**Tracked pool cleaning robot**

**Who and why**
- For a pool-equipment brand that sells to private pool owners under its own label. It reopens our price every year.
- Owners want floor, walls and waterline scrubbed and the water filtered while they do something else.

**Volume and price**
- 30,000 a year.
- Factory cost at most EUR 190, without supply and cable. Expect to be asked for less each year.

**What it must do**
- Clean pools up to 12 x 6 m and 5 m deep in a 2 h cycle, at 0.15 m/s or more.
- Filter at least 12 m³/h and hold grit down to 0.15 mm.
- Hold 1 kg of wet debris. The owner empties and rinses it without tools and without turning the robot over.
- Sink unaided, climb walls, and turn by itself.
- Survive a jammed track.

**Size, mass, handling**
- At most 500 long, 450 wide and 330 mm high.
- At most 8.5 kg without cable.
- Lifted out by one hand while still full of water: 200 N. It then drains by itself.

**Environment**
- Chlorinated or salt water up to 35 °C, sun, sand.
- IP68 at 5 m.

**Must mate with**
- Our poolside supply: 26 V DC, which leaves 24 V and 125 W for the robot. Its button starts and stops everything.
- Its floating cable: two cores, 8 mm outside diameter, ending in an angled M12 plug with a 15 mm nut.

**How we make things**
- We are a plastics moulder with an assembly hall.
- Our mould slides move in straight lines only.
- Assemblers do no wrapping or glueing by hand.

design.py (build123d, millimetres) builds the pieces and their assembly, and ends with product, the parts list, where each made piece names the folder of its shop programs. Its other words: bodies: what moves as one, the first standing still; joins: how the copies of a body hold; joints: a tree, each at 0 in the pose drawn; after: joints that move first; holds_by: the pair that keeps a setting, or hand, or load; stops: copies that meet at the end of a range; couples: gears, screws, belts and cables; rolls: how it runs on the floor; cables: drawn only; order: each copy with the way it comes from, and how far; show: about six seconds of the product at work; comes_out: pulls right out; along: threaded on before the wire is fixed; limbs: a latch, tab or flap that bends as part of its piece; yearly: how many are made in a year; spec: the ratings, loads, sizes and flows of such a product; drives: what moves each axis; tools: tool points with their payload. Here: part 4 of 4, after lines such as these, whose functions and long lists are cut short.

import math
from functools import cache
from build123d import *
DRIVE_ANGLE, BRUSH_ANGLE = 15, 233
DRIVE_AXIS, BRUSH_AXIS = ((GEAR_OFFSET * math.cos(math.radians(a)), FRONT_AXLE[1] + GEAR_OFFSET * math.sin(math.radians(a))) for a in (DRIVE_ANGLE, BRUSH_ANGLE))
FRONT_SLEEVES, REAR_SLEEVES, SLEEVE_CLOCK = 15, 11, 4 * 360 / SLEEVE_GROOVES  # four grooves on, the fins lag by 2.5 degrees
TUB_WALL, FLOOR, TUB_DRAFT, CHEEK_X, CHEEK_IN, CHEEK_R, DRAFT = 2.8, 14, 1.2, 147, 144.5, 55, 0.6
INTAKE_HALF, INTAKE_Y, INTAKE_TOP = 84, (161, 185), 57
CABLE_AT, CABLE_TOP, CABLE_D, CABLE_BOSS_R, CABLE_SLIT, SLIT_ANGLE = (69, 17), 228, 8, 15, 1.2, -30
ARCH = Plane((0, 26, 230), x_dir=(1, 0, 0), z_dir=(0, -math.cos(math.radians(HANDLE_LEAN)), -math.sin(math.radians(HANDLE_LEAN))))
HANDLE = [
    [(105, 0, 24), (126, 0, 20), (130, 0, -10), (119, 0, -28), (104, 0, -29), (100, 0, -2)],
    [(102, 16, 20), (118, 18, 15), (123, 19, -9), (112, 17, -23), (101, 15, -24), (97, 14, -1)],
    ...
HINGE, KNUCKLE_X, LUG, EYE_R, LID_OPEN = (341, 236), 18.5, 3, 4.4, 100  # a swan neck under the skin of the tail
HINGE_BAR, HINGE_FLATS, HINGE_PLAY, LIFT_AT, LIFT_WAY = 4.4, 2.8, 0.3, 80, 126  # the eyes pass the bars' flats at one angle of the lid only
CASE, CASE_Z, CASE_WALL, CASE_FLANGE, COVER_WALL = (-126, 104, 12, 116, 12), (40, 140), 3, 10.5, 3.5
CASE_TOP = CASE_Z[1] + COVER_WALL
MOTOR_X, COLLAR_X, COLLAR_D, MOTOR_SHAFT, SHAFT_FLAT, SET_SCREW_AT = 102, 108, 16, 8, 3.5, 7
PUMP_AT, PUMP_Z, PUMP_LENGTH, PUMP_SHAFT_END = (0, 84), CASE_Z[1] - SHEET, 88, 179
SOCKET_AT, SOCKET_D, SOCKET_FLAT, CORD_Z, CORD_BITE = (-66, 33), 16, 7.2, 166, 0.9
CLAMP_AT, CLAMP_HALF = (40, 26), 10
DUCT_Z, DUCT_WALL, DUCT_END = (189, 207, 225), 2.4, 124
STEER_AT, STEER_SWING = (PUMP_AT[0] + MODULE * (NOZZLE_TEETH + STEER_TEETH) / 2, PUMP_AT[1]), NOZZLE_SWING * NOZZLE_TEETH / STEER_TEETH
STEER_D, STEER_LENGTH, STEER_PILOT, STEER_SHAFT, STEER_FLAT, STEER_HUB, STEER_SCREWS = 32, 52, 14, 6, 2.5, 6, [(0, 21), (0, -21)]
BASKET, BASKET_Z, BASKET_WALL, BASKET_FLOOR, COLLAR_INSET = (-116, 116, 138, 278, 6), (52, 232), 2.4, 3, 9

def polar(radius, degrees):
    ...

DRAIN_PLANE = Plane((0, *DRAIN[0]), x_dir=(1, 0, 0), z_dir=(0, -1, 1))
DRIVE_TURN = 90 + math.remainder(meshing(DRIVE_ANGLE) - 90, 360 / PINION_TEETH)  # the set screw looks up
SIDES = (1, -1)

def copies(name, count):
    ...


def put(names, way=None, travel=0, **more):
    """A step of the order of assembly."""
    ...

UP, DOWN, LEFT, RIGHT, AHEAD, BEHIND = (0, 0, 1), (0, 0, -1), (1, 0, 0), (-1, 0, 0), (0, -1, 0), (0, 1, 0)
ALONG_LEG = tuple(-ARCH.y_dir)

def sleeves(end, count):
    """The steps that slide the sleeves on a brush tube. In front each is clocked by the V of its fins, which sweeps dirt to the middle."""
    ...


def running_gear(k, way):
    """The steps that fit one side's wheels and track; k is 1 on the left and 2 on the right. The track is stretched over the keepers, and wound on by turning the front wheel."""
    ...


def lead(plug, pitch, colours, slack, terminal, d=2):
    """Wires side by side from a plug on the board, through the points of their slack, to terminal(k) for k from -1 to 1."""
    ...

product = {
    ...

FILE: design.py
    # 95 rpm x 14 / 54 = 25 rpm at the front wheels, 0.17 m/s; the front brush's tips run at a little over twice that speed.
    # Pump: at 2800 rpm it moves 15 m3/h against 7.5 kPa; the blades take 0.21 N m, and the seal 0.02.
    # The seams are lapped and the vents floored: with 1 kPa across valve and filter, nine tenths of the flow come by the intake.
    # Three floats and the air in the case leave 0.27 kg of weight under water, a third of the way from the front axle to the rear one; the handle is flooded.
    # Nozzle at 0: all the flow leaves by the lid's 1690 mm2, and presses the tracks on with 10 N. On a wall 2.6 N of weight and 1.4 N of drag then need a friction of 0.4.
    # Nozzle at 90 degrees either way: 70% leaves by one side outlet, with 4 N, 241 mm ahead of the rear axle. That is 1 N m against 0.45 N m of skid at the front wheels, so the nose
    # swings round; at the waterline the same jet moves the robot along the wall. Both tracks run together, and turns are timed.
    "drives": [
        {"joint": "drive", "by": ["Gearmotor-1", "Gearmotor shaft-1"], "rated": 1.2, "peak": 2.8, "speed": 570},
        {"joint": "pump", "by": ["Pump motor-1", "Pump rotor-1"], "rated": 0.25, "peak": 0.33, "speed": 16800},
        {"joint": "steering", "by": ["Steering motor-1", "Steering shaft-1"], "rated": 0.3, "peak": 0.6, "speed": 240},
    ],
    "tools": [{"on": "Basket floor-1", "at": [0, 230, BASKET_Z[0]], "payload_kg": 1}],
    "rolls": {"along": AHEAD, "wheels": []},
    # One rail: 24 V DC, 6 A at J1, fused at 8 A. It comes by socket, plug and 18 m of blue cable, 2 x 1.5 mm2, from the poolside supply of 26 V, whose button starts and stops everything.
    # Pump motor, 4 A: switched by Q1 on J2, its current read at the shunt R1 by the amplifier U5; its own driver starts it softly.
    # Gearmotor, 0.9 A: H bridge U3 on J3, which limits it to 2.1 A. Its current is read at the shunt R5: while the pump runs, the controller holds it to 1 A.
    # After a second at that limit the controller switches the pump off and reverses with up to 2.1 A, and after three tries it stops.
    # Steering motor, 0.2 A, 0.5 A stalled: 24 V and the controller's position pulses on J4.
    # No two of the four plugs are alike. The three leads to the cover are long enough to plug them with the cover held 120 mm above the case.
    # 3.3 V, 10 mA from U1 for the controller U2, the tilt sensor U4 and U5, all on the board.
    "cables": [
        {"d": CABLE_D, "finish": "#1596d6 rubber", "through": [["chassis", [SOCKET_AT[0] + 20, SOCKET_AT[1], CORD_Z], LEFT], ["chassis", [10, CLAMP_AT[1], CORD_Z - 0.3], LEFT], ["chassis", [CLAMP_AT[0] + 4, CLAMP_AT[1], CORD_Z - 0.3], LEFT],
                                                               ["chassis", [CABLE_AT[0] - 7, CABLE_AT[1] + 5.5, CORD_Z + 7], [2, -0.8, 2]], ["chassis", [*CABLE_AT, 194], UP], ["chassis", [*CABLE_AT, 240], UP], ["chassis", [CABLE_AT[0] + 6, CABLE_AT[1] + 8, 310], [0.2, 0.1, 1]]]},
        *lead("supply", 4, ("red", "black"), [([66, 36, 88], [1, -0.5, 0.5]), ([90, 28, 110], UP), ([72, 24, 130], RIGHT), ([-10, 24, 124], RIGHT), ([-52, 30, 109], RIGHT)],
              lambda k: [[SOCKET_AT[0], SOCKET_AT[1] + 3 * k, CASE_TOP - 18], UP]),
        *lead("drive", 2.5, ("white", "black"), [([40, 70, 82], AHEAD), ([26, 44, 82], [-1, -0.4, 0])], lambda k: [[105 - MOTOR_X, DRIVE_AXIS[0] - 11 * k, DRIVE_AXIS[1]], RIGHT], 1.6),
        *lead("pump", 4, ("red", "black"), [([92, 100, 94], UP), ([92, 84, 126], AHEAD), ([76, 55, 126], RIGHT), ([52, 56, 126], RIGHT), ([40, 76, 104], [0, 0.4, -1])],
              lambda k: [[30, PUMP_AT[1] + 5 * k, PUMP_Z - 65.6], [-0.6, 0, -1]]),
        *lead("steering", 2.5, ("red", "black", "yellow"), [([70, 48, 100], UP), ([54, 46, 116], RIGHT), ([22, 44, 116], RIGHT), ([10, 44, 105], DOWN), ([22, 44, 94], LEFT), ([48, 50, 88], [1, 0.6, -0.4]), ([64, 74, 76], [0.3, 1, 0])],
              lambda k: [[STEER_AT[0] + 3 * k, STEER_AT[1], CASE_Z[1] - STEER_LENGTH - 3], UP], 1.2),
    ],
    "order": [
        put("Chassis-1"), put("Drain flap-1", tuple(-DRAIN_PLANE.z_dir), 12), put("Intake frame-1", DOWN, 15), put(copies("Basket spring", 2), UP, 170),
        {"group": "motor unit", "steps": [
            put("Motor case-1"),
            {"group": "gearmotor", "steps": [put("Gearmotor-1, Gearmotor shaft-1"), put("Motor bracket-1", RIGHT, 30), put(copies("Gearmotor screw", 4), RIGHT, 25)]},
            put("@gearmotor", path=[[4, 0, 0], [0, 0, 95]]),
            {"group": "shaft", "steps": [put("Drive shaft-1"), put("Bearing outer ring-1, Bearing inner ring-1", RIGHT, 35)]},
            put("@shaft", RIGHT, 40), put("Set screw-1", [0, *polar(1, DRIVE_TURN)], 70), put(copies("Bracket screw", 2), UP, 100), put("Drive seal-1", RIGHT, 28),
            put("Board-1", UP, 95), put(copies("Board screw", 4), UP, 100), put("Desiccant-1", UP, 105), put("Case seal-1", UP, 10),
            {"group": "pump", "steps": [
                put("Motor cover-1"), put("Pump seal-1", UP, 20), put("Steering seal-1", UP, 20), put("Socket-1", UP, 30), put("Socket nut-1", DOWN, 25),
                {"group": "pump motor", "steps": [put("Pump motor-1, Pump rotor-1"), put("Pump plate-1", UP, 60), put(copies("Pump screw", 4), UP, 20)]},
                put("@pump motor", DOWN, 50), put(copies("Plate screw", 4), DOWN, 25), put("Steering motor-1, Steering shaft-1", DOWN, 35), put(copies("Steering motor screw", 2), DOWN, 60)]},
            put("@pump", UP, 100), put(copies("Case screw", 10), UP, 25), put("Impeller-1", UP, 25), put("Impeller screw-1", UP, 15), put("Steering pinion-1", UP, 20), put("Steering pinion screw-1", UP, 15)]},
        put("@motor unit", path=[[18, 0, 0], [0, 0, 170]]), put(copies("Leg screw", 4), DOWN, 25), put("Pinion-1", RIGHT, 15), put("Pinion screw-1", RIGHT, 15),
        put("Plug-1", UP, 20), put("Cable clamp-1", UP, 15), put(copies("Clamp screw", 2), UP, 20),  # the plug is first threaded through the top cover, which waits on the cable
        put("Nozzle-1", UP, 40),  # its window faces the rear, with the steering motor at the middle of its range
        put("Jet duct-1", UP, 80), put(copies("Duct screw", 4), UP, 70), put("Impeller cover-1", UP, 30), put(copies("Impeller cover screw", 2), UP, 20),
        put("Nose float-1", UP, 100),
        {"group": "tail", "steps": [put("Rear shell-1"), put("Hinge base-1", DOWN, 60), put(copies("Hinge base screw", 2), DOWN, 60)]},
        put("@tail", UP, 130), put(copies("Skirt screw", 6), DOWN, 175),
        {"group": "nose", "steps": [
            put("Front shell-1"), put("Web nut-1", RIGHT, 12), put("Web nut-2", LEFT, 12), put("Lens-1", BEHIND, 12), put("Front insert-1", BEHIND, 25), put(copies("Insert screw", 2), DOWN, 20),
            {"group": "handle", "steps": [put("Handle front-1"), put("Handle back-1", ALONG_LEG, 70)]},
            put("@handle", tuple(ARCH.y_dir), 15), put(copies("Handle screw", 4), ALONG_LEG, 25)]},
        put("@nose", path=[[0, -30, 0], [0, 0, 200]]), put(copies("Tower screw", 2), DOWN, 90), put("Web screw-1", LEFT, 45), put("Web screw-2", RIGHT, 45),
        put("Left outlet-1", LEFT, 45), put("Right outlet-1", RIGHT, 45),
        {"group": "cover", "steps": [put("Top cover-1"), put("Grommet-1", UP, 30)]}, put("@cover", path=[[0, 5.8, 8.5], [0, 20, 28], [0, 30, 60]]), put(copies("Top cover screw", 2), UP, 30),
        {"group": "front roller", "steps": [
            put("Front tube-1"), put("Drive adapter-1", RIGHT, 30), *sleeves("Front", FRONT_SLEEVES), put("Idle adapter-1", LEFT, 30),
            *(step for k, way in ((1, LEFT), (2, RIGHT)) for step in ({"group": f"holder {k}", "steps": [put(f"Brush holder-{k}"), put(f"Brush bushing-{k}", [-way[0], 0, 0], 20)]}, put(f"@holder {k}", way, 40)))]},
        put("@front roller", [0, *polar(1, BRUSH_ANGLE)], 100), put("Holder screw-1, Holder screw-2", LEFT, 15), put("Holder screw-3, Holder screw-4", RIGHT, 15), put("Pinion-2", RIGHT, 15), put("Brush gear screw-1", RIGHT, 25),
        {"group": "rear roller", "steps": [put("Rear tube-1"), put("Rear adapter-2", RIGHT, 30), *sleeves("Rear", REAR_SLEEVES), put("Rear adapter-1", LEFT, 30)]},
        put("@rear roller", BEHIND, 70), *running_gear(1, LEFT), *running_gear(2, RIGHT), put("Side panel-1", LEFT, 60),
        {"group": "right side", "steps": [put("Side panel-2"), put("Side float-1", LEFT, 60)]}, put("@right side", RIGHT, 60),
        {"group": "basket", "steps": [
            put("Basket frame-1"),
            *(step for kind, media, k, way in (("Long panel", "Mesh", 1, BEHIND), ("Long panel", "Mesh", 2, AHEAD), ("End panel", "Pleats", 1, RIGHT), ("End panel", "Pleats", 2, LEFT))
              for step in ({"group": f"{kind} {k}", "steps": [put(f"{media}-{k}"), put(f"{kind}-{k}", way, 15)]}, put(f"@{kind} {k}", path=[[12 * v for v in way], [0, 0, -180]]))),
            put("Basket handle-1", UP, 25), put("Handle pin-1", BEHIND, 15), put("Handle pin-2", AHEAD, 15),
            {"group": "floor", "steps": [put("Basket floor-1"), put("Inlet valve-1", DOWN, 65)]}, put("@floor", DOWN, 65), put("Floor pin-1", LEFT, 25), put("Floor pin-2", RIGHT, 25)]},
        put("@basket", UP, 250),
        {"group": "lid", "steps": [
            put("Lid-1"), put("Lid latch-1", DOWN, 45), put(copies("Latch screw", 2), DOWN, 20), put("Lid hinge-1", DOWN, 40), put(copies("Lid hinge screw", 4), DOWN, 60),
            {"group": "liner", "steps": [put("Lid liner-1"), put("Lid lip-1", DOWN, 15), put("Lid float-1", UP, 25)]}, put("@liner", DOWN, 80), put(copies("Liner screw", 4), DOWN, 25)]},
        put("@lid", [0, *polar(1, LIFT_WAY)], 120, turn={"at": [0, *HINGE], "axis": LEFT, "angle": -LIFT_AT}),
    ],
    "show": [
        {"move": {"drive": 900, "roll": 265, "pump": 3600}, "seconds": 1.6, "steady": True},
        {"move": {"steering": STEER_SWING, "pump": 5400}, "seconds": 0.7, "steady": True},
        {"move": {"drive": 0, "roll": 0, "steering": -STEER_SWING, "pump": 9000}, "seconds": 1.6, "steady": True},
        {"move": {"steering": 0, "pump": 10800}, "seconds": 0.7, "steady": True},
        {"move": {"latch": -5}, "seconds": 0.2}, {"move": {"lid": -LID_OPEN}, "seconds": 0.8}, {"move": {"basket handle": 90}, "seconds": 0.4}, {"move": {"basket": 250}, "seconds": 0.8},
    ],
    "spec": {"size": [400, 451, 295], "grams": 7500, "volts": 24, "watts": 125, "ip": 68,
             "loads": [{"on": "Handle front-1", "newtons": 200, "way": tuple(ARCH.y_dir), "at": tuple(ARCH.from_local_coords((0, HANDLE[-1][1][1], 0)))}, {"joint": "drive", "newton_metres": 2.8}],  # lifted full of water; a jammed track
             "flows": [{"of": "water", "bar": 0.09, "in": [0, sum(INTAKE_Y) / 2, FLOOR + 3], "out": out, "open": {"steering": turn}}
                       for out, turn in (([0, 130, 270], 0), *(([s * (DUCT_END - 12), 100, DUCT_Z[1]], s * STEER_SWING) for s in SIDES))]},
}
